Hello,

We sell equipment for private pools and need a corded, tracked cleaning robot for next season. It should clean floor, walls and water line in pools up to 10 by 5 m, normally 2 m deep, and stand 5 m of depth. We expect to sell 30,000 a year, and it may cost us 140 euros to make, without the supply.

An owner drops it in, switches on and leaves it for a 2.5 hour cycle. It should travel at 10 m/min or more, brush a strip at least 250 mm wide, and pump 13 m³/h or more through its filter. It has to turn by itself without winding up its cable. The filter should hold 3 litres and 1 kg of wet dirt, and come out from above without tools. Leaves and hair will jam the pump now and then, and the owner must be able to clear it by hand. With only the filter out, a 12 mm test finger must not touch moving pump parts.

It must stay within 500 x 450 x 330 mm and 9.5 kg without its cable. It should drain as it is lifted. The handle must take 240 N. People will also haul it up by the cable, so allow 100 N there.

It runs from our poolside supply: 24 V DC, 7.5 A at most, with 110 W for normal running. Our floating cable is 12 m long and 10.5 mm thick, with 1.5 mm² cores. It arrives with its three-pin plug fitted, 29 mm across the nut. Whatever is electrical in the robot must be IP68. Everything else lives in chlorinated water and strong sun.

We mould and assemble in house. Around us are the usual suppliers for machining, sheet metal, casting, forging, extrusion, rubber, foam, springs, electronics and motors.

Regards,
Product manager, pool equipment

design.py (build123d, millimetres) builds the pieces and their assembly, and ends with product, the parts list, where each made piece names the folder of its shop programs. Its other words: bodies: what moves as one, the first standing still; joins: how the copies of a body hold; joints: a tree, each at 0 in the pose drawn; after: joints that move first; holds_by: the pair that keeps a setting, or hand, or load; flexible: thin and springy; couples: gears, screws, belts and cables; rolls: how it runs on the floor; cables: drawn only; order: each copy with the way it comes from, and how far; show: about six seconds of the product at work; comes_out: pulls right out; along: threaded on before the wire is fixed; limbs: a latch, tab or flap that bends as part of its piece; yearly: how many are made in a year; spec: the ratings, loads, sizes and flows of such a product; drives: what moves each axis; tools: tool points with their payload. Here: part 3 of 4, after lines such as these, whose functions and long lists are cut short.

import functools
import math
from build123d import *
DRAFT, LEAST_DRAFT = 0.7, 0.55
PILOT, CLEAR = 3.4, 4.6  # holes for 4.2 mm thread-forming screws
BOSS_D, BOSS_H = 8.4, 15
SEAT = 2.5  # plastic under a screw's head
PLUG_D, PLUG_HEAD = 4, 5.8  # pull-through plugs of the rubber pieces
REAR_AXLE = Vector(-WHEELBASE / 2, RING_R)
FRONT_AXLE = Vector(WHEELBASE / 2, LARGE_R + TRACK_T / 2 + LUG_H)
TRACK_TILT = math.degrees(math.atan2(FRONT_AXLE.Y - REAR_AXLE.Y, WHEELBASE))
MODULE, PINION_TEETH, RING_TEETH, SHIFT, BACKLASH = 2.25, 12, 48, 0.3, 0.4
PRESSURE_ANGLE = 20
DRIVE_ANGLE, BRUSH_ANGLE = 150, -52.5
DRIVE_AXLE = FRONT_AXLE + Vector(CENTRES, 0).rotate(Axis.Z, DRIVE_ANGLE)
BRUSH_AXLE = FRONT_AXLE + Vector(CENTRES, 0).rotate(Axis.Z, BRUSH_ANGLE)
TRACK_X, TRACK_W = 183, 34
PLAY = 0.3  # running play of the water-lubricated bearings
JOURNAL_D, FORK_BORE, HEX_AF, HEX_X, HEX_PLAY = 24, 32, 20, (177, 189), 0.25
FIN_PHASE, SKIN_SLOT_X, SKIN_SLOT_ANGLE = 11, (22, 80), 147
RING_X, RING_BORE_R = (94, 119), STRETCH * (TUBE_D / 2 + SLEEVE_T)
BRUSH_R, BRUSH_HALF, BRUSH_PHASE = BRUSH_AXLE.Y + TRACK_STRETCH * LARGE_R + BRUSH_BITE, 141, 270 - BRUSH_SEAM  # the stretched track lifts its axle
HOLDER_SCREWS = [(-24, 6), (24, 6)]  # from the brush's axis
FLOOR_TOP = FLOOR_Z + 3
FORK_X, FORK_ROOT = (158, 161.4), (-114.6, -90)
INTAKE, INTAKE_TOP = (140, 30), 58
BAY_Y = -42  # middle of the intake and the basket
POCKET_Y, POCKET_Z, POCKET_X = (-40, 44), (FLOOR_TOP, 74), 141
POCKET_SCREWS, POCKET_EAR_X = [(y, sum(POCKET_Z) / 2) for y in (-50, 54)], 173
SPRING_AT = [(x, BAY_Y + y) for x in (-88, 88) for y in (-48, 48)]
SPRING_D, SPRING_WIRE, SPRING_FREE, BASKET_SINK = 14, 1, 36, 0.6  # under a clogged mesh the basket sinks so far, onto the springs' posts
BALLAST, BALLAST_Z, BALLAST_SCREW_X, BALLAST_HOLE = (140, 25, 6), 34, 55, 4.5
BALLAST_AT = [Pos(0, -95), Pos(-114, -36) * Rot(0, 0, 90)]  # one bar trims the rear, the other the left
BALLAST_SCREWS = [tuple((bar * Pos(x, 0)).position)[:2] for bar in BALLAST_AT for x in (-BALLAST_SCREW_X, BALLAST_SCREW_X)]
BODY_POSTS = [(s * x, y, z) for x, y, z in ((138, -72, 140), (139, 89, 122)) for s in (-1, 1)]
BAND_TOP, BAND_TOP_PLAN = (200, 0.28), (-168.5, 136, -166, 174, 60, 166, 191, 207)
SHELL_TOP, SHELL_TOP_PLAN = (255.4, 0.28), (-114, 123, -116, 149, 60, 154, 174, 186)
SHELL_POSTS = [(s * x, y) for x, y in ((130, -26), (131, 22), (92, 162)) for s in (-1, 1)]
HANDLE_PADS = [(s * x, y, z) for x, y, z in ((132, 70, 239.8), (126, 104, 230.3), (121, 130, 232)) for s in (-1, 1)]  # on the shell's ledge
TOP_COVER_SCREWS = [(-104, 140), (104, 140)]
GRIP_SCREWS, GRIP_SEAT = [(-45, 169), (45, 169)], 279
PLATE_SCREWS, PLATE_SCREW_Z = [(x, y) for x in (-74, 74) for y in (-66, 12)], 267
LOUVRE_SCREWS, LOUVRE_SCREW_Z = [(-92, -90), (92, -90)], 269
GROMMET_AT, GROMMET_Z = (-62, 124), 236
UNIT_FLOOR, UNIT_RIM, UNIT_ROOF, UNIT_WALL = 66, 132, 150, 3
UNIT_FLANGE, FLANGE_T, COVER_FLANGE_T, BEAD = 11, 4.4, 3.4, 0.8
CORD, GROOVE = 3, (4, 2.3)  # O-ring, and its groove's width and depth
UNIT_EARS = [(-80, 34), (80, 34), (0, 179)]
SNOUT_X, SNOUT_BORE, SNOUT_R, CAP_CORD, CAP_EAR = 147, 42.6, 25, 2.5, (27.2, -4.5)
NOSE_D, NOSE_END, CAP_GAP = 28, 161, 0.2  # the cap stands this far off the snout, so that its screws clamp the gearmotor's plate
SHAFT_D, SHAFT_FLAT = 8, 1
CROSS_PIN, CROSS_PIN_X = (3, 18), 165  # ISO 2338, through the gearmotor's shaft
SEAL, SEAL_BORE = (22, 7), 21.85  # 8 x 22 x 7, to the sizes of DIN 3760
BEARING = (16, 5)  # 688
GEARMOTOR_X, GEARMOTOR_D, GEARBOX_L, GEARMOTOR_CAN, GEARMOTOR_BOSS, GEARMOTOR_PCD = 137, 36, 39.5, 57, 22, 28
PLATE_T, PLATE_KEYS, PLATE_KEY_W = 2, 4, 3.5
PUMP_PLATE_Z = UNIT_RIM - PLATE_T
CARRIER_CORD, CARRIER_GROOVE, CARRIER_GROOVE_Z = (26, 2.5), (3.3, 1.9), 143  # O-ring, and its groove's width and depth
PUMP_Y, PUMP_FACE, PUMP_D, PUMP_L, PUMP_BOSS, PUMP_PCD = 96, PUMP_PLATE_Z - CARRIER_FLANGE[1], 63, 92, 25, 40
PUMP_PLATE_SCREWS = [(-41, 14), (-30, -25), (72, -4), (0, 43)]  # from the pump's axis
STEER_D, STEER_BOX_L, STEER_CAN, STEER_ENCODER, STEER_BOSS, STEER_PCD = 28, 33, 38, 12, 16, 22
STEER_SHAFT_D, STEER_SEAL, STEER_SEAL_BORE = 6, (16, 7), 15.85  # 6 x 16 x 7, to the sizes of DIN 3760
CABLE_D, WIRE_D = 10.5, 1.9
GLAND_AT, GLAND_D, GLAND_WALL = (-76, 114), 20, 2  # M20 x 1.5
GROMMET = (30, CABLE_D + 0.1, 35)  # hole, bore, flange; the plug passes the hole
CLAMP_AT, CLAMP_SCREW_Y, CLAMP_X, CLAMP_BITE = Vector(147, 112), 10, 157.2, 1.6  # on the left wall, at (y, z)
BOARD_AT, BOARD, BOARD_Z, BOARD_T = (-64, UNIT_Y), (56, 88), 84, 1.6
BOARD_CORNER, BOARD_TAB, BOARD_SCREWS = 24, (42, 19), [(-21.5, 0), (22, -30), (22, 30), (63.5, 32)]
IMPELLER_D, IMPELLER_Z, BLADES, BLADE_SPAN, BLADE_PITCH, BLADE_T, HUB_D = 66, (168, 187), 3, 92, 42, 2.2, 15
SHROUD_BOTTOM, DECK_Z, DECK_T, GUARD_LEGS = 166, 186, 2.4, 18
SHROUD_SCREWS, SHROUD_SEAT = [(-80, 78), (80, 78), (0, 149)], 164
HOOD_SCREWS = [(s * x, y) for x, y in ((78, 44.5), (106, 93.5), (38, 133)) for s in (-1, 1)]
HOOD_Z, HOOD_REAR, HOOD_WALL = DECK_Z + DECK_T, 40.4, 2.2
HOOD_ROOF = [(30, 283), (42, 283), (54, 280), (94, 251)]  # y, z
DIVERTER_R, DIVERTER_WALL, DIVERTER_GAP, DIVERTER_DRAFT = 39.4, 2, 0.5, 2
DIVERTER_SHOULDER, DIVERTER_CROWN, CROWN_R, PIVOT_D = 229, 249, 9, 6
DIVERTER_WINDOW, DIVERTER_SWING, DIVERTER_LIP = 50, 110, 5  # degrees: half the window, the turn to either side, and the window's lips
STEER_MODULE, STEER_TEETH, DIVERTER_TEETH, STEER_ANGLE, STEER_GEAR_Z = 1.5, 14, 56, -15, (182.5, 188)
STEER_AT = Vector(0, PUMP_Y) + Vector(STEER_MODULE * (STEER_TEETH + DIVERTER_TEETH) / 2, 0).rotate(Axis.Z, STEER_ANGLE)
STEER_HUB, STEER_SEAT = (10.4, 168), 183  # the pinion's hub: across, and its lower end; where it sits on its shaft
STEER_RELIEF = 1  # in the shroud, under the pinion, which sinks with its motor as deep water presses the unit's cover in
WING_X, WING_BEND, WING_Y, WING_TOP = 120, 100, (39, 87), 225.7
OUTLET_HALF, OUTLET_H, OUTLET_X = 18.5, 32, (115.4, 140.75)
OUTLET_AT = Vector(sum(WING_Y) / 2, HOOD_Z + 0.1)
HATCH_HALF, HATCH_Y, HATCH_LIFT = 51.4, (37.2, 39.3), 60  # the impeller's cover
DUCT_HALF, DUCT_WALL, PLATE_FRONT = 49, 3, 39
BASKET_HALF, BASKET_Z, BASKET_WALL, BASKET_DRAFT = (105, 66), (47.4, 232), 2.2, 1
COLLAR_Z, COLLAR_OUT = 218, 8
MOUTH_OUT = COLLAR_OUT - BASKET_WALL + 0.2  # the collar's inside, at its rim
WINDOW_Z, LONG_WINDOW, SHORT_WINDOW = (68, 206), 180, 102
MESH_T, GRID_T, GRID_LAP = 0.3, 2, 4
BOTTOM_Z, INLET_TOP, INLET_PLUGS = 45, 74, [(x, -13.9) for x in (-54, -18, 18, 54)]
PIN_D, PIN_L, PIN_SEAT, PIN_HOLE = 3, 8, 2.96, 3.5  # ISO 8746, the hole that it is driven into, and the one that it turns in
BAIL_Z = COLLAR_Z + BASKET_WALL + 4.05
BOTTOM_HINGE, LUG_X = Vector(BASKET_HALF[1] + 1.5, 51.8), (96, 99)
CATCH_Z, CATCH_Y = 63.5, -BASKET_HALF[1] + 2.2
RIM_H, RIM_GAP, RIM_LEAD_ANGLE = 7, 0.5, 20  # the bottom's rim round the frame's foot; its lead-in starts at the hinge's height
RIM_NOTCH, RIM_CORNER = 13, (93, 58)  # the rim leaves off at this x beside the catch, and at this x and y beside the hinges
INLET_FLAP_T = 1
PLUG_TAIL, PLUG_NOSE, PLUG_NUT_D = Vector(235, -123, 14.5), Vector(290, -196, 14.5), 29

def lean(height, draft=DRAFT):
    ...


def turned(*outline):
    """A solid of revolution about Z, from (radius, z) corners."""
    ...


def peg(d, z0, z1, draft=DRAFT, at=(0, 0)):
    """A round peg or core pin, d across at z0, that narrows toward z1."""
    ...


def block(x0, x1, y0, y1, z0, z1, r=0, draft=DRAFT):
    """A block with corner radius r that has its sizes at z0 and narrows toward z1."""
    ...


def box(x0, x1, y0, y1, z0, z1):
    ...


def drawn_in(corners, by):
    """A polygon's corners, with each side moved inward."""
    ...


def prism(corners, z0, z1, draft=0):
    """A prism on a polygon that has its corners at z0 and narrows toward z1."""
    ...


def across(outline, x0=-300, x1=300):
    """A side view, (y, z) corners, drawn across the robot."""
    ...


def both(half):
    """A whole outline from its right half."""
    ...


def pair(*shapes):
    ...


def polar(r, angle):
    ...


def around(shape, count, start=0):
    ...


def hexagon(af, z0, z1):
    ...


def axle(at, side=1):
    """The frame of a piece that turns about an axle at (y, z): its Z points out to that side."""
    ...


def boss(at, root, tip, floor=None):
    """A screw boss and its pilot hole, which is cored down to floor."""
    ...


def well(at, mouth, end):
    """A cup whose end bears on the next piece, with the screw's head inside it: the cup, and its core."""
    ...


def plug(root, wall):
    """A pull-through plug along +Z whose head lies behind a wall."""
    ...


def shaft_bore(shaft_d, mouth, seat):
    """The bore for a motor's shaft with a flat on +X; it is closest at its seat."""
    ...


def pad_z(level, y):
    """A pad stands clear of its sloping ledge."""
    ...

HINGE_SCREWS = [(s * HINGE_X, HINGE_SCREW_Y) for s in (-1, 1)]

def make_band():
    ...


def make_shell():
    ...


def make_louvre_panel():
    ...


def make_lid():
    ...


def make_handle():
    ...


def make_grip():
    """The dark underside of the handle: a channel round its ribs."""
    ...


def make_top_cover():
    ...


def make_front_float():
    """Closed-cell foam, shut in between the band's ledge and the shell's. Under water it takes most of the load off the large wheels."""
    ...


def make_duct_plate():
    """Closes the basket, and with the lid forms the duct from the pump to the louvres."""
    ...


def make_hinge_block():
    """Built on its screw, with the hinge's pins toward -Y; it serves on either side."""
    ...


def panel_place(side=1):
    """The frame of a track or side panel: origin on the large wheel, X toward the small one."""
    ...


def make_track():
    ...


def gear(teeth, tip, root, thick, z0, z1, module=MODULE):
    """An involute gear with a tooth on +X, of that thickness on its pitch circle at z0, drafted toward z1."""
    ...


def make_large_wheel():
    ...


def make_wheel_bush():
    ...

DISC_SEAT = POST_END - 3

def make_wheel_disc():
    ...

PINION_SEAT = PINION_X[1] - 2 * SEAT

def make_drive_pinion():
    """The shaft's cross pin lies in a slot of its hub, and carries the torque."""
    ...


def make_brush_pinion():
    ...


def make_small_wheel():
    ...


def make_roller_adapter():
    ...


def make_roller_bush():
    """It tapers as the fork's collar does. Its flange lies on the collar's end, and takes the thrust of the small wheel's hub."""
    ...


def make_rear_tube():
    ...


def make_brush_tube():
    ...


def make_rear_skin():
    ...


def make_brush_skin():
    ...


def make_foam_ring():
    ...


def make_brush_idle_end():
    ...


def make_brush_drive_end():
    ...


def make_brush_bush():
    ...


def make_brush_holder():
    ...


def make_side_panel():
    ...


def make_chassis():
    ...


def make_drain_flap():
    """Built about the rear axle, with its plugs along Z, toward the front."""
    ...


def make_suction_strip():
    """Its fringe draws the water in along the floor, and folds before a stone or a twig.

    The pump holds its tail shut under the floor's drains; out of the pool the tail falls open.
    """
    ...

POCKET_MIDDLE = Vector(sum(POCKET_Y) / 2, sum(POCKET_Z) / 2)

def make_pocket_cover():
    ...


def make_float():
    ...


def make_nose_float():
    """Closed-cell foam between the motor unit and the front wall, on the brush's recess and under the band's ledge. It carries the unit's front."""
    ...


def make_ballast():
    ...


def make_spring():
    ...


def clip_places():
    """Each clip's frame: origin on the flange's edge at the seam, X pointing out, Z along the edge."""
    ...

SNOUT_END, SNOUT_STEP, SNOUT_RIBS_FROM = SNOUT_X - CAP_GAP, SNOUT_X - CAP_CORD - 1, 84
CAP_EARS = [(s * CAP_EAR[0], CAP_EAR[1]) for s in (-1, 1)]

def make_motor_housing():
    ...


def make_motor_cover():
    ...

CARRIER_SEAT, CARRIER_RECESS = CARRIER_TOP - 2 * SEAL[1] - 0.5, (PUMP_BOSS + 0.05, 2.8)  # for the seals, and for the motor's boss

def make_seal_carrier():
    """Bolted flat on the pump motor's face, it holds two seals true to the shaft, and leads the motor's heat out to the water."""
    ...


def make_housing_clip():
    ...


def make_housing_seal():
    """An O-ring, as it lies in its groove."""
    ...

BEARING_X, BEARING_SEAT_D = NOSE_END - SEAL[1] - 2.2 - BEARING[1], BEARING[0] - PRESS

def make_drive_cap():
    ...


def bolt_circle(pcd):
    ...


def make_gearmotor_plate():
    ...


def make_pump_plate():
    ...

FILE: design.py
BOARD_OUTLINE = [(BOARD[0] / 2, -BOARD[1] / 2), (BOARD[0] / 2, BOARD[1] / 2 - BOARD_TAB[1]), (BOARD[0] / 2 + BOARD_TAB[0], BOARD[1] / 2 - BOARD_TAB[1]),
                 (BOARD[0] / 2 + BOARD_TAB[0], BOARD[1] / 2), (BOARD_CORNER - BOARD[0] / 2, BOARD[1] / 2),
                 (-BOARD[0] / 2, BOARD[1] / 2 - BOARD_CORNER), (-BOARD[0] / 2, BOARD_CORNER - BOARD[1] / 2),
                 (BOARD_CORNER - BOARD[0] / 2, -BOARD[1] / 2)]


def make_board():
    with BuildPart() as board:
        with BuildSketch():
            Polygon(*BOARD_OUTLINE, align=None)
            with Locations(*BOARD_SCREWS):
                Circle(4.3 / 2, mode=Mode.SUBTRACT)
        extrude(amount=BOARD_T)
    return board.part


# ======== Pump: impeller, shroud, diverter, manifold and side outlets

IMPELLER_SEAT = IMPELLER_Z[1] - 3


def blade_z(angle):
    """The height of a blade's middle. Turning anticlockwise, seen from above, it drives the water up."""
    return sum(IMPELLER_Z) / 2 - BLADE_PITCH * angle / 360


def blade_plane(angle):
    """The frame of a blade's section. It leans at the blade's ends, where core and cavity meet."""
    return Rot(0, 0, angle) * Pos(0, 0, blade_z(angle)) * Rot(8 * angle / BLADE_SPAN, 0, 0)


def make_impeller():
    def section(angle):
        """Through a blade, and the pad under it that gives the hub its draft on that side."""
        foot, r, tip = IMPELLER_Z[0] + 0.5 - blade_z(angle), HUB_D / 2, IMPELLER_D / 2
        corners = [(r - 1, foot), (r + 0.2, foot), (r + 0.2 + lean(foot, 1.2), -BLADE_T / 2), (tip, -BLADE_T / 3), (tip, BLADE_T / 3),
                   (r - 1, BLADE_T / 2)]
        return blade_plane(angle) * Wire.make_polygon([(x, 0, h) for x, h in corners])
    with BuildPart() as impeller:
        add(peg(HUB_D, *IMPELLER_Z))
        add(around(Solid.make_loft([section(BLADE_SPAN * (k / 8 - 0.5)) for k in range(9)]), BLADES))
        add([shaft_bore(SHAFT_D, IMPELLER_Z[0], IMPELLER_SEAT), peg(CLEAR, *IMPELLER_Z, 0)], mode=Mode.SUBTRACT)
    return impeller.part


DECK = both([(57, HATCH_Y[0] - 2.9), (61, WING_Y[0] - 1), (WING_X, WING_Y[0] - 1), (WING_X, WING_Y[1] + 1), (111, 100), (72, 104), (52, 122), (46, 139),
             (9, 159)])
WING = [(25, 78.7), (WING_BEND, WING_Y[0]), (WING_X, WING_Y[0]), (WING_X, WING_Y[1]), (WING_BEND, WING_Y[1]), (25, 122.7)]
HATCH_TOP, TROUGH_Z = BASKET_Z[1] - 0.2, STEER_GEAR_Z[0] - 0.1


def sector(r0, r1, start, end, z0, z1):
    """A drafted piece of a ring; its angles count from the rear."""
    corners = [(r0 - 3, start), (r1 + 3, start), (r1 + 3, end), (r0 - 3, end)]
    wedge = prism([polar(r, angle - 90) for r, angle in corners], z0, z1, LEAST_DRAFT)
    return (peg(2 * r1, z0, z1) - peg(2 * r0, z1, z0)) & wedge


def gear_trough(wall, z0, z1, relief=0):
    """The room in the deck for the diverter's gear and its pinion, whose part is deeper by the relief."""
    gears = (DIVERTER_TEETH, (0, PUMP_Y), z1), (STEER_TEETH, tuple(STEER_AT), z1 - relief)
    return [peg(STEER_MODULE * (teeth + 2) + 2 + 2 * wall, z0, floor, at=at) for teeth, at, floor in gears]

def hatch_guide():
    """The right one of two posts behind which the impeller's cover slides down."""
    x, y = HATCH_HALF + 0.2, HATCH_Y[0] - 0.1
    return prism([(x - 5, y - 2.6), (x + 2.6, y - 2.6), (x + 2.6, y + 7), (x, y + 7), (x, y), (x - 5, y)], HOOD_Z, HATCH_TOP - 0.3, LEAST_DRAFT)


def make_shroud():
    r, journal = IMPELLER_D / 2 + 1, DIVERTER_R - DIVERTER_WALL - PLAY
    floor, stop = TROUGH_Z - DECK_T, DIVERTER_SWING + DIVERTER_WINDOW + DIVERTER_LIP - 0.5
    cups = [well(at, HOOD_Z, SHROUD_SEAT) for at in SHROUD_SCREWS]
    bosses = [boss(at, HOOD_Z - 1, HOOD_Z - BOSS_H, HOOD_Z + 0.1) for at in HOOD_SCREWS]
    legs = around(block(r + 1.6, r + 5.4, -1.3, 1.3, floor, UNIT_ROOF + 1), GUARD_LEGS)
    ribs = [block(40, WING_X - 2, WING_Y[0], WING_Y[0] + 1.8, DECK_Z, floor - 2), block(WING_X - 3.8, WING_X - 2, WING_Y[0], WING_Y[1], DECK_Z, floor - 2)]
    with BuildPart() as shroud:
        add(prism(DECK, DECK_Z, HOOD_Z))
        add([*gear_trough(HOOD_WALL, DECK_Z, floor), peg(2 * journal, floor, SHROUD_BOTTOM, at=(0, PUMP_Y)), *[cup for cup, _ in cups],
             *[post for post, _ in bosses], *pair(*ribs)])
        add(gear_trough(0, HOOD_Z, TROUGH_Z, STEER_RELIEF), mode=Mode.SUBTRACT)
        add(peg(2 * journal, TROUGH_Z, HOOD_Z, at=(0, PUMP_Y)))  # the diverter turns on this
        add(Pos(0, PUMP_Y) * turned((0, SHROUD_BOTTOM), (r + 1.5, SHROUD_BOTTOM), (r + 0.3, SHROUD_BOTTOM + 2), (r, HOOD_Z), (0, HOOD_Z)),
            mode=Mode.SUBTRACT)
        add(Pos(0, PUMP_Y) * sector(r + 0.2, journal - 0.3, stop, 360 - stop, HOOD_Z, HOOD_Z + 4.5))  # stops the diverter both ways
        add([Pos(0, PUMP_Y) * leg for leg in legs])  # keep fingers from the impeller
        add([*pair(hatch_guide()), box(-HATCH_HALF, HATCH_HALF, HATCH_Y[0] - 2.4, HATCH_Y[0] - 0.2, HOOD_Z, HOOD_Z + 2.5)])
        add([*[core for _, core in cups], *[boss(at, HOOD_Z - BOSS_H - 0.1, HOOD_Z)[1] for at in HOOD_SCREWS],
             peg(STEER_HUB[0] + 0.6, floor, TROUGH_Z, 0, tuple(STEER_AT))], mode=Mode.SUBTRACT)
    return shroud.part


def dome(grow):
    """The diverter's outside, grown."""
    r = DIVERTER_R + grow
    return turned((0, HOOD_Z), (r, HOOD_Z), (r - lean(DIVERTER_SHOULDER - HOOD_Z, DIVERTER_DRAFT), DIVERTER_SHOULDER + 0.5 * grow),
                  (CROWN_R + 0.3 * grow, DIVERTER_CROWN + grow), (0, DIVERTER_CROWN + grow))


def steering_gear(teeth, shift):
    pitch_r = STEER_MODULE * teeth / 2
    thick = STEER_MODULE * (math.pi / 2 + 2 * shift * math.tan(math.radians(PRESSURE_ANGLE))) - BACKLASH / 2
    return gear(teeth, pitch_r + STEER_MODULE * (1 + shift), pitch_r - STEER_MODULE * (1.25 - shift), thick, *STEER_GEAR_Z, STEER_MODULE)


def make_diverter():
    """A cowl over the impeller. Its window, to the rear as built, sends all the water to the louvres or to one side outlet."""
    bore, top = DIVERTER_R - DIVERTER_WALL, DIVERTER_CROWN + DIVERTER_GAP - 0.2
    window = prism(both([polar(r, DIVERTER_WINDOW - 90) for r in (70, CROWN_R - 0.5)]), DIVERTER_CROWN + 1, STEER_GEAR_Z[1], DRAFT)
    lips = pair(sector(bore - 3.2, bore + 1, DIVERTER_WINDOW + 0.2, DIVERTER_WINDOW + DIVERTER_LIP, DIVERTER_SHOULDER + 3, HOOD_Z + PLAY))
    with BuildPart() as diverter:
        add([Rot(0, 0, STEER_ANGLE) * steering_gear(DIVERTER_TEETH, -0.2), peg(2 * DIVERTER_R, STEER_GEAR_Z[1], HOOD_Z, 0), dome(0)])
        add([dome(-DIVERTER_WALL), peg(2 * bore + 2 * lean(HOOD_Z - STEER_GEAR_Z[0]), STEER_GEAR_Z[0], HOOD_Z)], mode=Mode.SUBTRACT)
        add([lip & dome(-1) for lip in lips])  # they stiffen the window's edges, and meet the shroud's stop
        add(window, mode=Mode.SUBTRACT)
        add([peg(PIVOT_D + 4, DIVERTER_CROWN, top, 0), peg(PIVOT_D, top, top + 5)])  # thrust face and pivot
        add(peg(PIVOT_D - 3.2, DIVERTER_CROWN - DIVERTER_WALL, top + 3), mode=Mode.SUBTRACT)
    return diverter.part


def make_steering_pinion():
    with BuildPart() as pinion:
        add([steering_gear(STEER_TEETH, 0.2), peg(STEER_HUB[0], STEER_GEAR_Z[0], STEER_HUB[1])])
        add([shaft_bore(STEER_SHAFT_D, STEER_HUB[1], STEER_SEAT), peg(3.4, *STEER_GEAR_Z, 0), peg(14, STEER_GEAR_Z[1], STEER_SEAT + SEAT, 0)],
            mode=Mode.SUBTRACT)
    return pinion.part


def hood_bodies(inset):
    """The manifold's dome, the chamber that rises from its rear quarter to the lid's duct, and the two side ducts."""
    plan = both([(DUCT_HALF + HOOD_WALL, 20), (DUCT_HALF + HOOD_WALL, PUMP_Y - DUCT_HALF + 1), (CROWN_R, PUMP_Y - CROWN_R + 3.2)])
    roof_line = [(y, z - 1.2 * inset) for y, z in HOOD_ROOF]
    chamber = prism(drawn_in(plan, inset), HOOD_Z, 290, DRAFT) & across([(HOOD_ROOF[0][0], HOOD_Z), *roof_line, (HOOD_ROOF[-1][0], HOOD_Z)])
    return [Pos(0, PUMP_Y) * dome(DIVERTER_GAP + HOOD_WALL - inset), chamber, *pair(prism(drawn_in(WING, inset), HOOD_Z, WING_TOP - inset, DRAFT))]


def outlet_notches():
    return pair(block(WING_X - 5, WING_X + 5, OUTLET_AT.X - OUTLET_HALF - 1.5, OUTLET_AT.X + OUTLET_HALF + 1.5, HOOD_Z,
                      OUTLET_AT.Y + OUTLET_H + 0.2, draft=2))


def behind_mouth():
    """The manifold is open to the rear: above to the lid's duct, below to the impeller's cover."""
    half = HATCH_HALF + 4
    return [block(-half, half, 0, HOOD_REAR, HOOD_Z, 290, draft=LEAST_DRAFT)]


def make_manifold():
    crown, half = DIVERTER_CROWN + DIVERTER_GAP, HATCH_HALF + 3.2
    with BuildPart() as hood:
        add(prism(DECK, HOOD_Z, HOOD_Z + SEAT) - box(-half - 7, half + 7, 0, HATCH_Y[0] + 7.3, HOOD_Z, HOOD_Z + SEAT))  # a flange all round but at the open rear
        add([*hood_bodies(0), peg(PIVOT_D + 4.8, crown, crown + 4.5, at=(0, PUMP_Y))])
        add([*hood_bodies(HOOD_WALL), *behind_mouth()], mode=Mode.SUBTRACT)
        add(pair(*[block(OUTLET_X[0] - 2.4, OUTLET_X[0] - 0.15, y0, y1, WING_TOP - 1, HOOD_Z, draft=LEAST_DRAFT)
                   for y0, y1 in ((WING_Y[0] + 1, WING_Y[0] + 5), (WING_Y[1] - 5, WING_Y[1] - 1))]))  # hold the outlets' flanges
        add([*outlet_notches(), peg(PIVOT_D + PLAY, crown, crown + 4.5, 0, (0, PUMP_Y)), *[peg(CLEAR, HOOD_Z, HOOD_Z + SEAT, 0, at) for at in HOOD_SCREWS]],
            mode=Mode.SUBTRACT)
    return hood.part


def make_impeller_cover():
    """Built with Z to the rear. With the lid open it lifts out, and the impeller can be cleared through the diverter's window."""
    thick, half = HATCH_Y[1] - HATCH_Y[0], HATCH_HALF - 5.5
    with BuildPart() as cover:
        add(block(-HATCH_HALF, HATCH_HALF, HOOD_Z, HATCH_TOP, 0, thick, 1, 0))
        add(block(-half, half, HATCH_TOP - 1.9, HATCH_TOP - 0.1, thick, thick + 2.4, draft=2))  # a finger's grip, which laps under the duct plate
    return cover.part


OUTLET_FACE = OUTLET_X[0] + 1.9


def make_side_outlet():
    with BuildPart() as outlet:
        add([block(-OUTLET_HALF - 2.5, OUTLET_HALF + 2.5, 0, OUTLET_H + 2.5, OUTLET_X[0], OUTLET_FACE, 1, 0.8),
             block(-OUTLET_HALF, OUTLET_HALF, 0.1, OUTLET_H, OUTLET_FACE, OUTLET_X[1], 4, 0.8)])
        add(block(-OUTLET_HALF + 1.7, OUTLET_HALF - 1.7, 1.8, OUTLET_H - 1.7, OUTLET_X[0], OUTLET_X[1], 2.4, 0.8), mode=Mode.SUBTRACT)
    return outlet.part


def make_cable_clamp():
    """Built on the left wall, with the cable along Y. Its three teeth press the cable on the wall until the bosses are home."""
    crest_x = CLAMP_X - CABLE_D + CLAMP_BITE
    floor = crest_x - 2
    bosses = [boss((s * CLAMP_SCREW_Y, 0), floor - 1, CLAMP_X, floor - 1.7) for s in (-1, 1)]
    with BuildPart() as clamp:
        add(block(-CLAMP_SCREW_Y - 5, CLAMP_SCREW_Y + 5, -10, 10, floor, floor - 3, 4, 0))
        add([post for post, _ in bosses])
        add(pair(block(CABLE_D / 2 + 0.2, CABLE_D / 2 + 2.4, -9.5, 9.5, floor, CLAMP_X - 0.5)))  # cheeks
        add([across([(y - 1.5, floor), (y + 1.5, floor), (y + 0.5, crest_x), (y - 0.5, crest_x)], -CABLE_D / 2 - 1, CABLE_D / 2 + 1) for y in (-7, 0, 7)])
        add([hole for _, hole in bosses], mode=Mode.SUBTRACT)
    return clamp.part


# ======== Filter basket, built about the middle of its bay

def basket_block(grow, z0, z1, draft=BASKET_DRAFT):
    x, y = (half + grow for half in BASKET_HALF)
    return block(-x, x, -y, y, z0, z1, 6 + grow, draft)


def panel_seats(long):
    """The frames of two opposite windows: origin on the wall's inner face, Z pointing out."""
    z = sum(WINDOW_Z) / 2
    reach = BASKET_HALF[long] - BASKET_WALL - lean(COLLAR_Z - z, BASKET_DRAFT)
    return [Rot(0, 0, angle) * Pos(0, -reach, z) * Rot(90 + BASKET_DRAFT, 0, 0) for angle in ((0, 180) if long else (90, 270))]


def window_block(width, grow, z0, z1, draft=0):
    x, y = width / 2 + grow, (WINDOW_Z[1] - WINDOW_Z[0]) / 2 + grow
    return block(-x, x, -y, y, z0, z1, max(4 + grow, 1), draft)


def basket_windows():
    return [seat * window_block(width, 0.14, 4, -0.5, 2) for long, width in enumerate((SHORT_WINDOW, LONG_WINDOW)) for seat in panel_seats(long)]


def bail_pin_holes(d):
    return [Pos(0, 0, BAIL_Z) * Rot(s * 90, 0, 0) * peg(d, BASKET_HALF[1], BASKET_HALF[1] + COLLAR_OUT + 2, 0) for s in (-1, 1)]


def bottom_pin_holes(d):
    return [axle(BOTTOM_HINGE, s) * peg(d, LUG_X[1] - PIN_L - 1.5, LUG_X[1] + 2, 0) for s in (-1, 1)]


def make_basket_frame():
    y, z = BOTTOM_HINGE.X, BOTTOM_HINGE.Y
    with BuildPart() as basket:
        add([basket_block(0, COLLAR_Z, BASKET_Z[0]), basket_block(COLLAR_OUT, COLLAR_Z, BASKET_Z[1], 0)])
        add(pair(across([(y - 6, z - 3.9), (y + 2, z - 3.9), (y + 4, z - 1.8), (y + 4, z + 2), (y - 6, z + 12)], *LUG_X)))  # the hinge's lugs
        add(across([(CATCH_Y + 1.5, CATCH_Z - 4), (CATCH_Y - 1.35, CATCH_Z + 1), (CATCH_Y - 1.35, CATCH_Z + 2), (CATCH_Y + 1.5, CATCH_Z + 2)], -6, 6))  # the bottom's catch
        add([basket_block(-BASKET_WALL, COLLAR_Z, BASKET_Z[0]), basket_block(-BASKET_WALL, COLLAR_Z, BASKET_Z[1], 0),
             basket_block(MOUTH_OUT, BASKET_Z[1], COLLAR_Z + BASKET_WALL)], mode=Mode.SUBTRACT)
        add([*basket_windows(), *bail_pin_holes(PIN_HOLE), *bottom_pin_holes(PIN_HOLE)], mode=Mode.SUBTRACT)
    return basket.part


def mesh(width):
    with BuildPart() as cloth:
        add(window_block(width, -2.6, -GRID_T, MESH_T - GRID_T))
    return cloth.part


def barb_places(width):
    return [Rot(0, 0, turn) * Pos(x, (WINDOW_Z[1] - WINDOW_Z[0]) / 2) for x in (-width / 4, width / 4) for turn in (0, 180)]


def under_barb():
    """A slot that frees the rim to flex, and lets the mould reach the barb."""
    return block(-12, 12, -0.3, 1.4, -GRID_T - 1, BASKET_WALL + 0.1, draft=1)


def filter_grid(width, bars):
    """A panel's frame, moulded over its mesh. Its rim snaps into a window from inside."""
    half, barbs = (WINDOW_Z[1] - WINDOW_Z[0]) / 2, barb_places(width)
    with BuildPart() as grid:
        add([window_block(width, GRID_LAP, -GRID_T, 0), window_block(width, -0.15, 0, BASKET_WALL + 0.1)])
        add([window_block(width, -5.5, -GRID_T, 0), window_block(width, -1.7, BASKET_WALL + 0.1, 0, 1.5)], mode=Mode.SUBTRACT)
        add([box(-width / 2, width / 2, -1.8, 1.8, -GRID_T, 0),
             *[Pos((k + 1) * width / (bars + 1) - width / 2, 0) * box(-1.8, 1.8, -half, half, -GRID_T, 0) for k in range(bars)]])
        add([place * across([(-1.6, BASKET_WALL), (-0.15, BASKET_WALL), (-0.15, BASKET_WALL + 0.1), (0.45, BASKET_WALL + 0.1),
                             (0.45, BASKET_WALL + 0.6), (-0.7, BASKET_WALL + 2.4), (-1.5, BASKET_WALL + 2.4)], -5, 5) for place in barbs])
        add([*[place * under_barb() for place in barbs], mesh(width)], mode=Mode.SUBTRACT)
    return grid.part


def make_long_grid():
    return filter_grid(LONG_WINDOW, 3)


def make_short_grid():
    return filter_grid(SHORT_WINDOW, 2)


def make_long_mesh():
    return mesh(LONG_WINDOW)


def make_short_mesh():
    return mesh(SHORT_WINDOW)


def inlet_block(grow, z0, z1, draft=DRAFT):
    x, y = INTAKE[0] / 2 + grow, INTAKE[1] / 2 + grow
    return block(-x, x, -y, y, z0, z1, 2 + grow, draft)


def catch_window():
    return box(-6.4, 6.4, CATCH_Y - 4, CATCH_Y + 0.5, CATCH_Z - 3, CATCH_Z + 2.2)


def bottom_rim(foot):
    """A clogged mesh presses the frame's foot outward. It then bears on this rim, which keeps the seam shut."""
    top, knee = BOTTOM_Z + BASKET_WALL, BOTTOM_HINGE.Y
    crest, inside = top + RIM_H, foot + RIM_GAP + lean(knee - top, BASKET_DRAFT)
    room = [basket_block(inside, knee, top), basket_block(inside + lean(crest - knee, RIM_LEAD_ANGLE), crest, knee, RIM_LEAD_ANGLE)]
    notches = [block(-RIM_NOTCH, RIM_NOTCH, -80, 0, crest, BOTTOM_Z), *pair(block(RIM_CORNER[0], 120, RIM_CORNER[1], 80, crest, BOTTOM_Z))]
    return basket_block(inside + BASKET_WALL, BOTTOM_Z, crest) - room - notches


def make_basket_bottom():
    y, z = BOTTOM_HINGE.X, BOTTOM_HINGE.Y
    top, narrow = BOTTOM_Z + BASKET_WALL, -lean(COLLAR_Z - BASKET_Z[0], BASKET_DRAFT)
    heel = y - BASKET_HALF[1] - narrow - 0.2  # meets the frame when the bottom hangs open
    lug = [(y - 9, BOTTOM_Z), (y + 2, BOTTOM_Z), (y + 10, z + 1), (y + 10, z + heel), (y - 1, z + heel - 0.2), (y - 3.2, z + 2.4), (y - 4, z),
           (y - 4.1, top), (y - 9, top)]
    with BuildPart() as bottom:
        add([basket_block(narrow, BOTTOM_Z, top, 0), bottom_rim(narrow), inlet_block(4.85, top, INLET_TOP)])
        add(basket_block(narrow - BASKET_WALL - 0.9, top, top + 2.4, 8) - basket_block(narrow - BASKET_WALL - 2.7, top, top + 2.4, 0))  # lip inside the frame
        add(pair(across(lug, 0, LUG_X[0] - 0.3) & block(LUG_X[0] - 4.3, 120, 50, 90, BOTTOM_Z, CATCH_Z)))  # the hinge's lugs, drafted toward the rim
        add([box(-11, 11, CATCH_Y - 1.9, CATCH_Y + 2, BOTTOM_Z, top), block(-11, 11, CATCH_Y - 1.9, CATCH_Y, top, CATCH_Z + 10, draft=LEAST_DRAFT)])  # catch
        add([peg(SPRING_D + 4.4, BOTTOM_Z, BOTTOM_Z - 2, at=(sx, sy - BAY_Y)) - peg(SPRING_D + 0.8, BOTTOM_Z, BOTTOM_Z - 2, 0, (sx, sy - BAY_Y))
             for sx, sy in SPRING_AT])
        add([inlet_block(2.45, BOTTOM_Z, INLET_TOP - BASKET_WALL), inlet_block(3.9, BOTTOM_Z, BOTTOM_Z + 2, 40),
             block(-71.5, 71.5, -9.8, 16.6, top, INLET_TOP, 4, 0), *[peg(PLUG_D + 0.2, top, INLET_TOP, 0, at) for at in INLET_PLUGS]],
            mode=Mode.SUBTRACT)
        add([catch_window(), *bottom_pin_holes(PIN_SEAT)], mode=Mode.SUBTRACT)
    return bottom.part


def make_inlet_flap():
    """It bends beside its plugs; a pad keeps the rest flat over the port."""
    with BuildPart() as rubber:
        add([block(-74, 74, -18.5, 19.2, 0, INLET_FLAP_T, 2, 0), block(-73.5, 73.5, -4, 18.7, INLET_FLAP_T, INLET_FLAP_T + 0.8, 1.5, 0)])
        add([Pos(*at) * Rot(180, 0, 0) * plug(0, BASKET_WALL) for at in INLET_PLUGS])
    return rubber.part


def make_bail():
    out = COLLAR_OUT - BASKET_WALL - 0.5
    with BuildPart() as bail:
        for way in (-1, 1):
            add(basket_block(out, BAIL_Z, BAIL_Z + way * 4, DRAFT) - basket_block(out - 4.5, BAIL_Z + way * 4, BAIL_Z))
        add(box(-150, 0, -100, 100, 200, 250) - Pos(0, 0, BAIL_Z) * Rot(90, 0, 0) * peg(7.9, -100, 100, 0), mode=Mode.SUBTRACT)
        add(bail_pin_holes(PIN_SEAT), mode=Mode.SUBTRACT)
    return bail.part


# ======== Bought parts

def pan_screw(d, length, head_d, head_h, point):
    """A cross-recessed pan head screw; its shank points to -Z."""
    tip_r, tip_h = point
    with BuildPart() as screw:
        with BuildSketch(Plane.XZ):
            Polygon((0, -length), (tip_r, -length), (d / 2, tip_h - length), (d / 2, 0), (head_d / 2, 0), (head_d / 2, 0.5 * head_h),
                    (0.43 * head_d, 0.8 * head_h), (0.3 * head_d, head_h), (0, head_h), align=None)
        revolve(axis=Axis.Z)
        add(around(block(-0.28 * head_d, 0.28 * head_d, -0.06 * head_d, 0.06 * head_d, head_h, 0.4 * head_h, draft=5), 4)[:2], mode=Mode.SUBTRACT)
    return screw.part


def make_screw():
    return pan_screw(4.2, 16, 8, 3.49, (0.4, 3.36))


def make_short_screw():
    return pan_screw(4.2, 13, 8, 3.49, (0.4, 3.36))


def make_m4_screw():
    return pan_screw(4, 10, 8, 3.1, (1.55, 0.48))


def make_pump_screw():
    return pan_screw(4, 12, 8, 3.1, (1.55, 0.48))


def make_m3_screw():
    return pan_screw(3, 8, 5.6, 2.4, (1.15, 0.36))


def make_steering_screw():
    return pan_screw(3, 6, 5.6, 2.4, (1.15, 0.36))


def ring(bore, outside, width):
    with BuildPart() as part:
        with BuildSketch():
            Circle(outside / 2)
            Circle(bore / 2, mode=Mode.SUBTRACT)
        extrude(amount=width)
    return part.part


def make_pin():
    """A round-headed grooved pin; its shank points to -Z. The ridges beside its three grooves bite into the hole."""
    with BuildPart() as pin:
        with BuildSketch():
            Circle(PIN_D / 2)
            for side in (-17, 17):
                with PolarLocations(1.39, 3, start_angle=side):
                    Circle(0.21)
            with PolarLocations(PIN_D / 2, 3):
                Rectangle(0.6, 0.6, rotation=45, mode=Mode.SUBTRACT)
        extrude(amount=0.9 - PIN_L)
        add([turned((0, -PIN_L), (1.14, -PIN_L), (1.47, 0.9 - PIN_L), (0, 0.9 - PIN_L)),
             turned((0, 0), (2.6, 0), (2.1, 0.9), (1.15, 1.55), (0, 1.8))])
    return pin.part


def make_cross_pin():
    with BuildPart() as pin:
        Cylinder(CROSS_PIN[0] / 2, CROSS_PIN[1], align=(Align.CENTER, Align.CENTER, Align.MIN))
        chamfer(pin.edges().filter_by(GeomType.CIRCLE), 0.3)
    return pin.part


def make_bearing_inner():
    return ring(SHAFT_D, 10.6, BEARING[1])


def make_bearing_outer():
    return ring(10.7, *BEARING)


def o_ring(bore, cord):
    with BuildPart() as seal:
        Torus((bore + cord) / 2, cord / 2)
    return seal.part


def make_cap_seal():
    return o_ring(42, CAP_CORD)


def make_carrier_seal():
    return o_ring(*CARRIER_CORD)


def lip_seal(shaft_d, outside, w):
    """The open side, with the spring, faces +Z. A second lip at the back keeps the grease in."""
    r, h = shaft_d / 2, (outside - shaft_d) / 2
    case = [(0.93, 0), (1, 0.1), (1, 0.9), (0.93, 1), (0.76, 1), (0.72, 0.95), (0.72, 0.28)]
    lips = [(0.3, 0.28), (0.25, 0.42), (0.3, 0.56), (0.3, 0.76), (0.36, 0.8), (0.36, 0.88), (0.3, 0.95), (0.23, 0.95), (0, 0.72),
            (0.15, 0.3), (0, 0.1), (0.03, 0.03), (0.22, 0)]
    with BuildPart() as seal:
        with BuildSketch(Plane.XZ):
            Polygon(*[(r + a * h, b * w) for a, b in case], *[(r + a * w, b * w) for a, b in lips], align=None)
            with Locations((r + 0.34 * w, 0.66 * w)):
                Circle(0.07 * w)
        revolve(axis=Axis.Z)
    return seal.part


def make_shaft_seal():
    return lip_seal(SHAFT_D, *SEAL)


def make_steering_seal():
    return lip_seal(STEER_SHAFT_D, *STEER_SEAL)


def motor_case(d, front, can, boss_d, pcd, thread, depth, shaft_d=SHAFT_D):
    """A brushed motor behind its face at z = 0, with a centring boss, four tapped holes and two terminals."""
    end = -front - can
    with BuildPart() as case:
        add(turned((0, end - 2), (0.16 * d, end - 2), (0.16 * d, end), (d / 2 - 1, end), (d / 2 - 0.1, end + 1), (d / 2 - 0.1, -front - 0.5),
                   (d / 2 - 0.5, -front - 0.5), (d / 2 - 0.5, -front), (d / 2, -front), (d / 2, -0.4), (d / 2 - 0.4, 0), (boss_d / 2, 0),
                   (boss_d / 2, 2.5), (0, 2.5)))
        add([box(s * 0.33 * d - 0.25, s * 0.33 * d + 0.25, -1.6, 1.6, end - 3.5, end) for s in (-1, 1)])
        add([peg(shaft_d + 0.2, 2.5, -7, 0), *[peg(thread, 0, -depth, 0, at) for at in bolt_circle(pcd)]], mode=Mode.SUBTRACT)
    return case.part


def motor_shaft(d, length, thread, flat=0):
    """With a tapped hole in its end. That end and the flat on +X run out at a slant, to spare the seals' lips."""
    r = d / 2
    with BuildPart() as shaft:
        add(turned((0, -7), (r, -7), (r, length - 1), (r - 0.5, length), (0, length)))
        if flat:
            add(Plane.XZ * prism([(r - SHAFT_FLAT, length), (r - SHAFT_FLAT, length - flat), (r, length - flat - 2), (r, length)], -d, d),
                mode=Mode.SUBTRACT)
        add(peg(thread, length, length - 10, 0), mode=Mode.SUBTRACT)
    return shaft.part


def make_gearmotor():
    return motor_case(GEARMOTOR_D, GEARBOX_L, GEARMOTOR_CAN, GEARMOTOR_BOSS, GEARMOTOR_PCD, 3, 7)


def make_gearmotor_shaft():
    with BuildPart() as shaft:
        add(motor_shaft(SHAFT_D, PINION_SEAT - GEARMOTOR_X, 4))
        with Locations(Pos(0, 0, CROSS_PIN_X - GEARMOTOR_X) * Rot(0, 90, 0)):
            Cylinder(CROSS_PIN[0] / 2 - 0.01, 2 * SHAFT_D, mode=Mode.SUBTRACT)
    return shaft.part


def make_pump_motor():
    return motor_case(PUMP_D, 10, PUMP_L - 10, PUMP_BOSS, PUMP_PCD, 4, 9)


def make_pump_shaft():
    return motor_shaft(SHAFT_D, IMPELLER_SEAT - PUMP_FACE, 4, IMPELLER_SEAT - IMPELLER_Z[0] + 0.5)


def make_steering_motor():
    end = -STEER_BOX_L - STEER_CAN
    with BuildPart() as motor:
        add(motor_case(STEER_D, STEER_BOX_L, STEER_CAN, STEER_BOSS, STEER_PCD, 3, 5, STEER_SHAFT_D))
        add(peg(STEER_D - 3, end, end - STEER_ENCODER, 0))  # the encoder's cap
    return motor.part


def make_steering_shaft():
    return motor_shaft(STEER_SHAFT_D, STEER_SEAT - PUMP_PLATE_Z, 3, STEER_SEAT - STEER_HUB[1] + 0.5)


def make_gland():
    with BuildPart() as gland:
        add([turned((0, -8), (GLAND_D / 2 - 0.7, -8), (GLAND_D / 2, -7.3), (GLAND_D / 2, 1), (10.6, 1), (10.6, 7.5), (12, 7.5), (12, 19), (10.5, 24),
                    (7.7, 27), (0, 27)), hexagon(25, 1, 6.5), hexagon(25, 7.5, 17)])
        add(peg(CABLE_D + 0.1, -8, 27, 0), mode=Mode.SUBTRACT)
    return gland.part


def make_gland_ring():
    return ring(GLAND_D + 0.2, 25, 1)


def make_gland_nut():
    with BuildPart() as nut:
        add(hexagon(26, 0, -6))
        add(peg(GLAND_D, 0, -6, 0), mode=Mode.SUBTRACT)
    return nut.part


def make_grommet():
    """Slit, so that it goes round the cable."""
    hole, bore, flange = (d / 2 for d in GROMMET)
    with BuildPart() as grommet:
        add(turned((bore, 1.6), (bore + 0.4, 2), (flange - 0.8, 2), (flange, 1), (flange, 0), (hole, 0), (hole, -2), (flange - 1, -2), (flange - 1, -3),
                   (hole - 0.5, -4), (bore + 1, -4), (bore, -3)))
        add(box(-0.1, 0.1, 0, flange, -4, 2), mode=Mode.SUBTRACT)
    return grommet.part


PLUG_L = round((PLUG_NOSE - PLUG_TAIL).length)
PLUG_PINS = [polar(4.4, angle) for angle in (55, 140, 225)]


def make_plug():
    """From the cable at z = 0: slotted strain relief, body, and the keyed barrel with its thread."""
    with BuildPart() as body:
        add(turned((CABLE_D / 2, 0), (7, 0), (7.8, 2), (9.6, 31), (11, 46), (13.6, 49), (14, 52), (14, 58), (13, 58.5), (13, 59.5), (14, 60),
                   (14, 62), (10.4, 62), (10.4, PLUG_L - 9), *[(r, PLUG_L - 9 + 1.5 * k + z) for k in range(3) for r, z in ((10.9, 0.6), (10, 1.4))],
                   (9.5, PLUG_L - 4.5), (9.5, PLUG_L), (7.7, PLUG_L), (7.7, PLUG_L - 14), (0, PLUG_L - 14), (0, 20), (CABLE_D / 2, 20)))
        add([Rot(0, 0, 90 * k + turn) * box(6.4, 12, -12, 12, 4 + 5 * k, 6 + 5 * k) for k in range(5) for turn in (0, 180)], mode=Mode.SUBTRACT)
        add(peg(3, PLUG_L - 14, PLUG_L, 0, polar(7.7, -20)))
        add([peg(1.6, PLUG_L - 14, PLUG_L - 20, 0, at) for at in PLUG_PINS], mode=Mode.SUBTRACT)
    return body.part


def make_plug_nut():
    with BuildPart() as nut:
        add(turned((10.5, 62.3), (13, 62.3), (PLUG_NUT_D / 2, 64.5), (PLUG_NUT_D / 2, 79), (13.4, PLUG_L - 9.3), (10.5, PLUG_L - 9.3)))
        add(around(box(PLUG_NUT_D / 2 - 0.7, PLUG_NUT_D, -2.2, 2.2, 67, 77), 12, 15), mode=Mode.SUBTRACT)
    return nut.part


def make_plug_pin():
    with BuildPart() as pin:
        add(turned((0, -6), (0.8, -6), (0.8, 11), (0.4, 11.8), (0, 11.8)))
    return pin.part


# ======== Assembly

SIDES = (1, -1)
HOME = Location()
DOWN = Rot(180, 0, 0)
BAY = Pos(0, BAY_Y)
ROLLER_ANGLE = 180 + TRACK_TILT


def spun(at, side, angle, x=0):
    """A round piece on its axle, with its X at that angle above the front."""
    return axle(at, side) * Pos(0, 0, x) * Rot(0, 0, angle if side > 0 else 180 - angle)


def meshing(angle):
    """How a pinion is turned that lies at that angle in the ring gear."""
    return angle + RING_TEETH / PINION_TEETH * (TRACK_TILT - angle)


DRIVE, DRIVE_TURNED = axle(DRIVE_AXLE), spun(DRIVE_AXLE, 1, meshing(DRIVE_ANGLE))
PUMP = Pos(0, PUMP_Y)
PLUG = Location(Plane(PLUG_TAIL, x_dir=(PLUG_NOSE - PLUG_TAIL).rotate(Axis.Z, 90), z_dir=PLUG_NOSE - PLUG_TAIL))
GLAND = Pos(*GLAND_AT, UNIT_ROOF)
STEER = Pos(STEER_AT)
STEER_TURNED = STEER * Rot(0, 0, STEER_ANGLE + 180 / STEER_TEETH)
CLAMP = axle(CLAMP_AT, -1)
SEAL_PLACES = [DRIVE * Pos(0, 0, NOSE_END - SEAL[1] - 0.5), *[PUMP * Pos(0, 0, CARRIER_SEAT + k * SEAL[1]) for k in range(2)]]

SCREWS = {
    "board": [Pos(BOARD_AT[0] + x, BOARD_AT[1] + y, BOARD_Z + BOARD_T) for x, y in BOARD_SCREWS],
    "cap": [DRIVE * Pos(*at, SNOUT_X + UNIT_WALL) for at in CAP_EARS],
    "pump plate": [PUMP * Pos(*at, PUMP_PLATE_Z) * DOWN for at in PUMP_PLATE_SCREWS],
    "unit": [Pos(*at, UNIT_RIM - FLANGE_T + 3) for at in UNIT_EARS],
    "shroud": [Pos(*at, SHROUD_SEAT + SEAT) for at in SHROUD_SCREWS],
    "manifold": [Pos(*at, HOOD_Z + SEAT) for at in HOOD_SCREWS],
    "clamp": [CLAMP * Pos(s * CLAMP_SCREW_Y, 0, FORK_X[1]) for s in SIDES],
    "ballast": [Pos(*at, BALLAST_Z + BALLAST[2]) for at in BALLAST_SCREWS],
    "right pocket": [axle(at, 1) * Pos(0, 0, POCKET_EAR_X + SEAT) for at in POCKET_SCREWS],
    "left pocket": [axle(at, -1) * Pos(0, 0, POCKET_EAR_X + SEAT) for at in POCKET_SCREWS],
    "right holder": [axle(BRUSH_AXLE, 1) * Pos(*at, FORK_X[1]) for at in HOLDER_SCREWS],
    "left holder": [axle(BRUSH_AXLE, -1) * Pos(*at, FORK_X[1]) for at in HOLDER_SCREWS],
    "disc": [axle(FRONT_AXLE, s) * Pos(0, 0, DISC_SEAT + SEAT) for s in SIDES],
    "small wheel": [axle(REAR_AXLE, s) * Pos(0, 0, HEX_X[1] + SEAT) for s in SIDES],
    "brush pinion": [axle(BRUSH_AXLE) * Pos(0, 0, PINION_SEAT + SEAT)],
    "body": [Pos(x, y, z - SEAT) * DOWN for x, y, z in BODY_POSTS],
    "shell": [Pos(x, y, pad_z(BAND_TOP, y) - SEAT) * DOWN for x, y in SHELL_POSTS],
    "hinge": [Pos(x, y, pad_z(BAND_TOP, y) - SEAT) * DOWN for x, y in HINGE_SCREWS],
    "top cover": [Pos(x, y, pad_z(SHELL_TOP, y) - SEAT) * DOWN for x, y in TOP_COVER_SCREWS],
    "handle": [Pos(x, y, z - SEAT) * DOWN for x, y, z in HANDLE_PADS],
    "louvre": [Pos(*at, LOUVRE_SCREW_Z - SEAT) * DOWN for at in LOUVRE_SCREWS],
    "duct": [Pos(*at, PLATE_SCREW_Z - SEAT) * DOWN for at in PLATE_SCREWS],
}

if __name__ == "__main__":
    screw, m4_screw, m3_screw, pin, plug_pin = make_screw(), make_m4_screw(), make_m3_screw(), make_pin(), make_plug_pin()
    shaft_seal, clip, spring, hinge_block = make_shaft_seal(), make_housing_clip(), make_spring(), make_hinge_block()
    track, large_wheel, small_wheel, side_panel = make_track(), make_large_wheel(), make_small_wheel(), make_side_panel()
    wheel_bush, wheel_disc, brush_bush, brush_holder = make_wheel_bush(), make_wheel_disc(), make_brush_bush(), make_brush_holder()
    adapter, roller_bush, foam_ring = make_roller_adapter(), make_roller_bush(), make_foam_ring()
    pocket_cover, foam_float, side_outlet = make_pocket_cover(), make_float(), make_side_outlet()
    short_screw, pump_screw, steering_screw, ballast = make_short_screw(), make_pump_screw(), make_steering_screw(), make_ballast()
    long_grid, short_grid, long_mesh, short_mesh = make_long_grid(), make_short_grid(), make_long_mesh(), make_short_mesh()
    assembly = Compound(children=[
        HOME * make_chassis(),  # Chassis-1
        HOME * make_band(),  # Band-1
        HOME * make_shell(),  # Shell-1
        HOME * make_top_cover(),  # Top cover-1
        HOME * make_handle(),  # Handle-1
        HOME * make_grip(),  # Grip-1
        HOME * make_lid(),  # Lid-1
        HOME * make_louvre_panel(),  # Louvre panel-1
        HOME * make_duct_plate(),  # Duct plate-1
        *[Pos(*at) * hinge_block for at in HINGE_SCREWS],  # Hinge block
        Location(Plane((0, REAR_AXLE.X, REAR_AXLE.Y), x_dir=(-1, 0, 0), z_dir=(0, 1, 0))) * make_drain_flap(),  # Drain flap-1
        BAY * make_suction_strip(),  # Suction strip-1
        *[axle(POCKET_MIDDLE, s) * pocket_cover for s in SIDES],  # Pocket cover
        *[axle(POCKET_MIDDLE, s) * Pos(0, 0, (POCKET_X + POCKET_EAR_X) / 2) * foam_float for s in SIDES],  # Float
        HOME * make_front_float(),  # Front float-1
        HOME * make_nose_float(),  # Nose float-1
        *[place * Pos(0, 0, BALLAST_Z) * ballast for place in BALLAST_AT],  # Ballast
        *[Pos(*at, FLOOR_TOP) * spring for at in SPRING_AT],  # Basket spring
        *[Pos(s * TRACK_X, 0) * panel_place() * track for s in SIDES],  # Track
        *[panel_place(s) * side_panel for s in SIDES],  # Side panel
        *[spun(FRONT_AXLE, s, TRACK_TILT) * large_wheel for s in SIDES],  # Large wheel
        *[axle(FRONT_AXLE, s) * wheel_bush for s in SIDES],  # Wheel bush
        *[axle(FRONT_AXLE, s) * wheel_disc for s in SIDES],  # Wheel disc
        *[spun(REAR_AXLE, s, ROLLER_ANGLE) * small_wheel for s in SIDES],  # Small wheel
        *[spun(REAR_AXLE, s, ROLLER_ANGLE) * adapter for s in SIDES],  # Roller adapter
        *[axle(REAR_AXLE, s) * roller_bush for s in SIDES],  # Roller bush
        spun(REAR_AXLE, 1, ROLLER_ANGLE) * make_rear_tube(),  # Rear tube-1
        spun(REAR_AXLE, 1, FIN_PHASE) * make_rear_skin(),  # Rear brush skin-1
        *[spun(REAR_AXLE, s, 0, RING_X[0]) * foam_ring for s in SIDES],  # Foam ring
        spun(BRUSH_AXLE, 1, meshing(BRUSH_ANGLE)) * make_brush_tube(),  # Brush tube-1
        spun(BRUSH_AXLE, 1, BRUSH_PHASE) * make_brush_skin(),  # Active brush skin-1
        spun(BRUSH_AXLE, 1, meshing(BRUSH_ANGLE)) * make_brush_drive_end(),  # Brush drive end-1
        spun(BRUSH_AXLE, -1, meshing(BRUSH_ANGLE)) * make_brush_idle_end(),  # Brush idle end-1
        spun(BRUSH_AXLE, 1, meshing(BRUSH_ANGLE)) * make_brush_pinion(),  # Brush pinion-1
        *[axle(BRUSH_AXLE, s) * brush_bush for s in SIDES],  # Brush bush
        *[axle(BRUSH_AXLE, s) * brush_holder for s in SIDES],  # Brush holder
        HOME * make_motor_housing(),  # Motor housing-1
        HOME * make_motor_cover(),  # Motor cover-1
        Pos(0, 0, UNIT_RIM - GROOVE[1] / 2) * make_housing_seal(),  # Housing O-ring-1
        *[place * clip for place in clip_places()],  # Housing clip
        DRIVE * make_drive_cap(),  # Drive cap-1
        DRIVE * Pos(0, 0, (SNOUT_STEP + SNOUT_X) / 2 - 0.2) * make_cap_seal(),  # Cap O-ring-1
        DRIVE * Pos(0, 0, BEARING_X) * make_bearing_outer(),  # Bearing outer ring-1
        DRIVE * Pos(0, 0, BEARING_X) * make_bearing_inner(),  # Bearing inner ring-1
        *[place * shaft_seal for place in SEAL_PLACES],  # Shaft seal
        DRIVE * Pos(0, 0, GEARMOTOR_X) * make_gearmotor_plate(),  # Gearmotor plate-1
        DRIVE * Pos(0, 0, GEARMOTOR_X) * make_gearmotor(),  # Gearmotor-1
        DRIVE_TURNED * Pos(0, 0, GEARMOTOR_X) * make_gearmotor_shaft(),  # Gearmotor shaft-1
        DRIVE_TURNED * make_drive_pinion(),  # Drive pinion-1
        DRIVE_TURNED * Pos(-CROSS_PIN[1] / 2, 0, CROSS_PIN_X) * Rot(0, 90, 0) * make_cross_pin(),  # Cross pin-1
        PUMP * Pos(0, 0, PUMP_PLATE_Z) * make_pump_plate(),  # Pump plate-1
        PUMP * make_seal_carrier(),  # Seal carrier-1
        PUMP * Pos(0, 0, CARRIER_GROOVE_Z + CARRIER_GROOVE[0] / 2) * make_carrier_seal(),  # Carrier O-ring-1
        PUMP * Pos(0, 0, PUMP_FACE) * make_pump_motor(),  # Pump motor-1
        PUMP * Pos(0, 0, PUMP_FACE) * make_pump_shaft(),  # Pump shaft-1
        PUMP * make_impeller(),  # Impeller-1
        STEER * Pos(0, 0, PUMP_PLATE_Z) * make_steering_motor(),  # Steering motor-1
        STEER_TURNED * Pos(0, 0, PUMP_PLATE_Z) * make_steering_shaft(),  # Steering shaft-1
        STEER * Pos(0, 0, UNIT_ROOF) * make_steering_seal(),  # Steering seal-1
        STEER_TURNED * make_steering_pinion(),  # Steering pinion-1
        Pos(*BOARD_AT, BOARD_Z) * make_board(),  # Control board-1
        GLAND * make_gland(),  # Cable gland-1
        GLAND * make_gland_ring(),  # Gland sealing ring-1
        GLAND * Pos(0, 0, -GLAND_WALL) * make_gland_nut(),  # Gland locknut-1
        Pos(*GROMMET_AT, GROMMET_Z) * make_grommet(),  # Grommet-1
        CLAMP * make_cable_clamp(),  # Cable clamp-1
        HOME * make_shroud(),  # Impeller shroud-1
        HOME * make_manifold(),  # Manifold-1
        PUMP * make_diverter(),  # Diverter-1
        Pos(0, HATCH_Y[1]) * Rot(90, 0, 0) * make_impeller_cover(),  # Impeller cover-1
        *[axle(OUTLET_AT, s) * side_outlet for s in SIDES],  # Side outlet
        BAY * make_basket_frame(),  # Basket frame-1
        BAY * make_basket_bottom(),  # Basket bottom-1
        BAY * Pos(0, 0, INLET_TOP) * make_inlet_flap(),  # Inlet flap-1
        BAY * make_bail(),  # Bail-1
        *[BAY * seat * long_grid for seat in panel_seats(1)],  # Long filter frame
        *[BAY * seat * long_mesh for seat in panel_seats(1)],  # Long filter mesh
        *[BAY * seat * short_grid for seat in panel_seats(0)],  # Short filter frame
        *[BAY * seat * short_mesh for seat in panel_seats(0)],  # Short filter mesh
        *[BAY * Pos(0, s * (BASKET_HALF[1] + COLLAR_OUT + PLAY), BAIL_Z) * Rot(-s * 90, 0, 0) * pin for s in SIDES],  # Bail pin
        *[BAY * axle(BOTTOM_HINGE, s) * Pos(0, 0, LUG_X[1] + PLAY) * pin for s in SIDES],  # Hinge pin
        PLUG * make_plug(),  # Plug-1
        PLUG * make_plug_nut(),  # Plug nut-1
        *[PLUG * Pos(*at, PLUG_L - 14) * plug_pin for at in PLUG_PINS],  # Plug pin
        *[place * screw for places in SCREWS.values() for place in places],  # Screw
        *[Pos(*at, GRIP_SEAT - SEAT) * DOWN * short_screw for at in GRIP_SCREWS],  # Grip screw
        *[PUMP * Pos(*at, UNIT_RIM) * pump_screw for at in bolt_circle(PUMP_PCD)],  # Thread-locked pump screw
        *[place * m4_screw for place in (DRIVE * Pos(0, 0, PINION_SEAT + SEAT), PUMP * Pos(0, 0, IMPELLER_Z[1]))],  # Shaft screw
        *[DRIVE * Pos(*at, GEARMOTOR_X + PLATE_T) * m3_screw for at in bolt_circle(GEARMOTOR_PCD)],  # Gearmotor screw
        *[STEER * Pos(*at, UNIT_RIM) * steering_screw for at in bolt_circle(STEER_PCD)],  # Steering motor screw
        STEER * Pos(0, 0, STEER_SEAT + SEAT) * m3_screw,  # Steering pinion screw-1
    ])


# ======== Product

UP, BELOW, RIGHT, LEFT, FRONT, REAR = [0, 0, 1], [0, 0, -1], [1, 0, 0], [-1, 0, 0], [0, 1, 0], [0, -1, 0]
BLUE, DARK, GLOSS_DARK, WHITE, GREY = "#a3cade plastic", "#2a2e31 plastic", "#1b2227 plastic", "#f0f0ec plastic", "#858a8b plastic"
POM = "acetal (POM)"


def copies(name, count=2):
    return [f"{name}-{k + 1}" for k in range(count)]


def screws(*groups):
    owners = [group for group, places in SCREWS.items() for _ in places]
    return [f"Screw-{k + 1}" for k, group in enumerate(owners) if group in groups]


def made(material, finish, *names):
    return {name: {"folder": name.lower().replace(" ", "_"), "material": material, "finish": finish} for name in names}


def tapped(d, pitch, places, z0, z1):
    return [{"male": False, "d": d, "pitch": pitch, "from": [x, y, z0], "to": [x, y, z1]} for x, y in places]


def put(names, way=None, travel=40, **words):
    names = [names] if isinstance(names, str) else names
    return {"put": names, **({"from": way, "travel": travel} if way else {}), **words}


def from_both_sides(names, travel=40):
    """One step for the right copies, the first half, and one for the left."""
    half = len(names) // 2
    return [put(names[:half], RIGHT, travel), put(names[half:], LEFT, travel)]


def group(name, *steps):
    return {"group": name, "steps": list(steps)}


def on_axle(at, x=0):
    return [x, at.X, at.Y]


def way_of(place):
    return [round(v, 4) for v in place.x_axis.direction]


def cable(d, finish, *points):
    """A cable through points on the chassis, at each along the line between its neighbours."""
    points = [Vector(p) for p in points]
    ways = [((b - p).normalized() + (p - a).normalized()) for a, p, b in zip(points, points[1:], points[2:])]
    ways = [points[1] - points[0], *ways, points[-1] - points[-2]]
    return {"d": d, "finish": finish, "through": [["chassis", [round(v, 2) for v in p], [round(v, 3) for v in way.normalized()]]
                                                  for p, way in zip(points, ways)]}
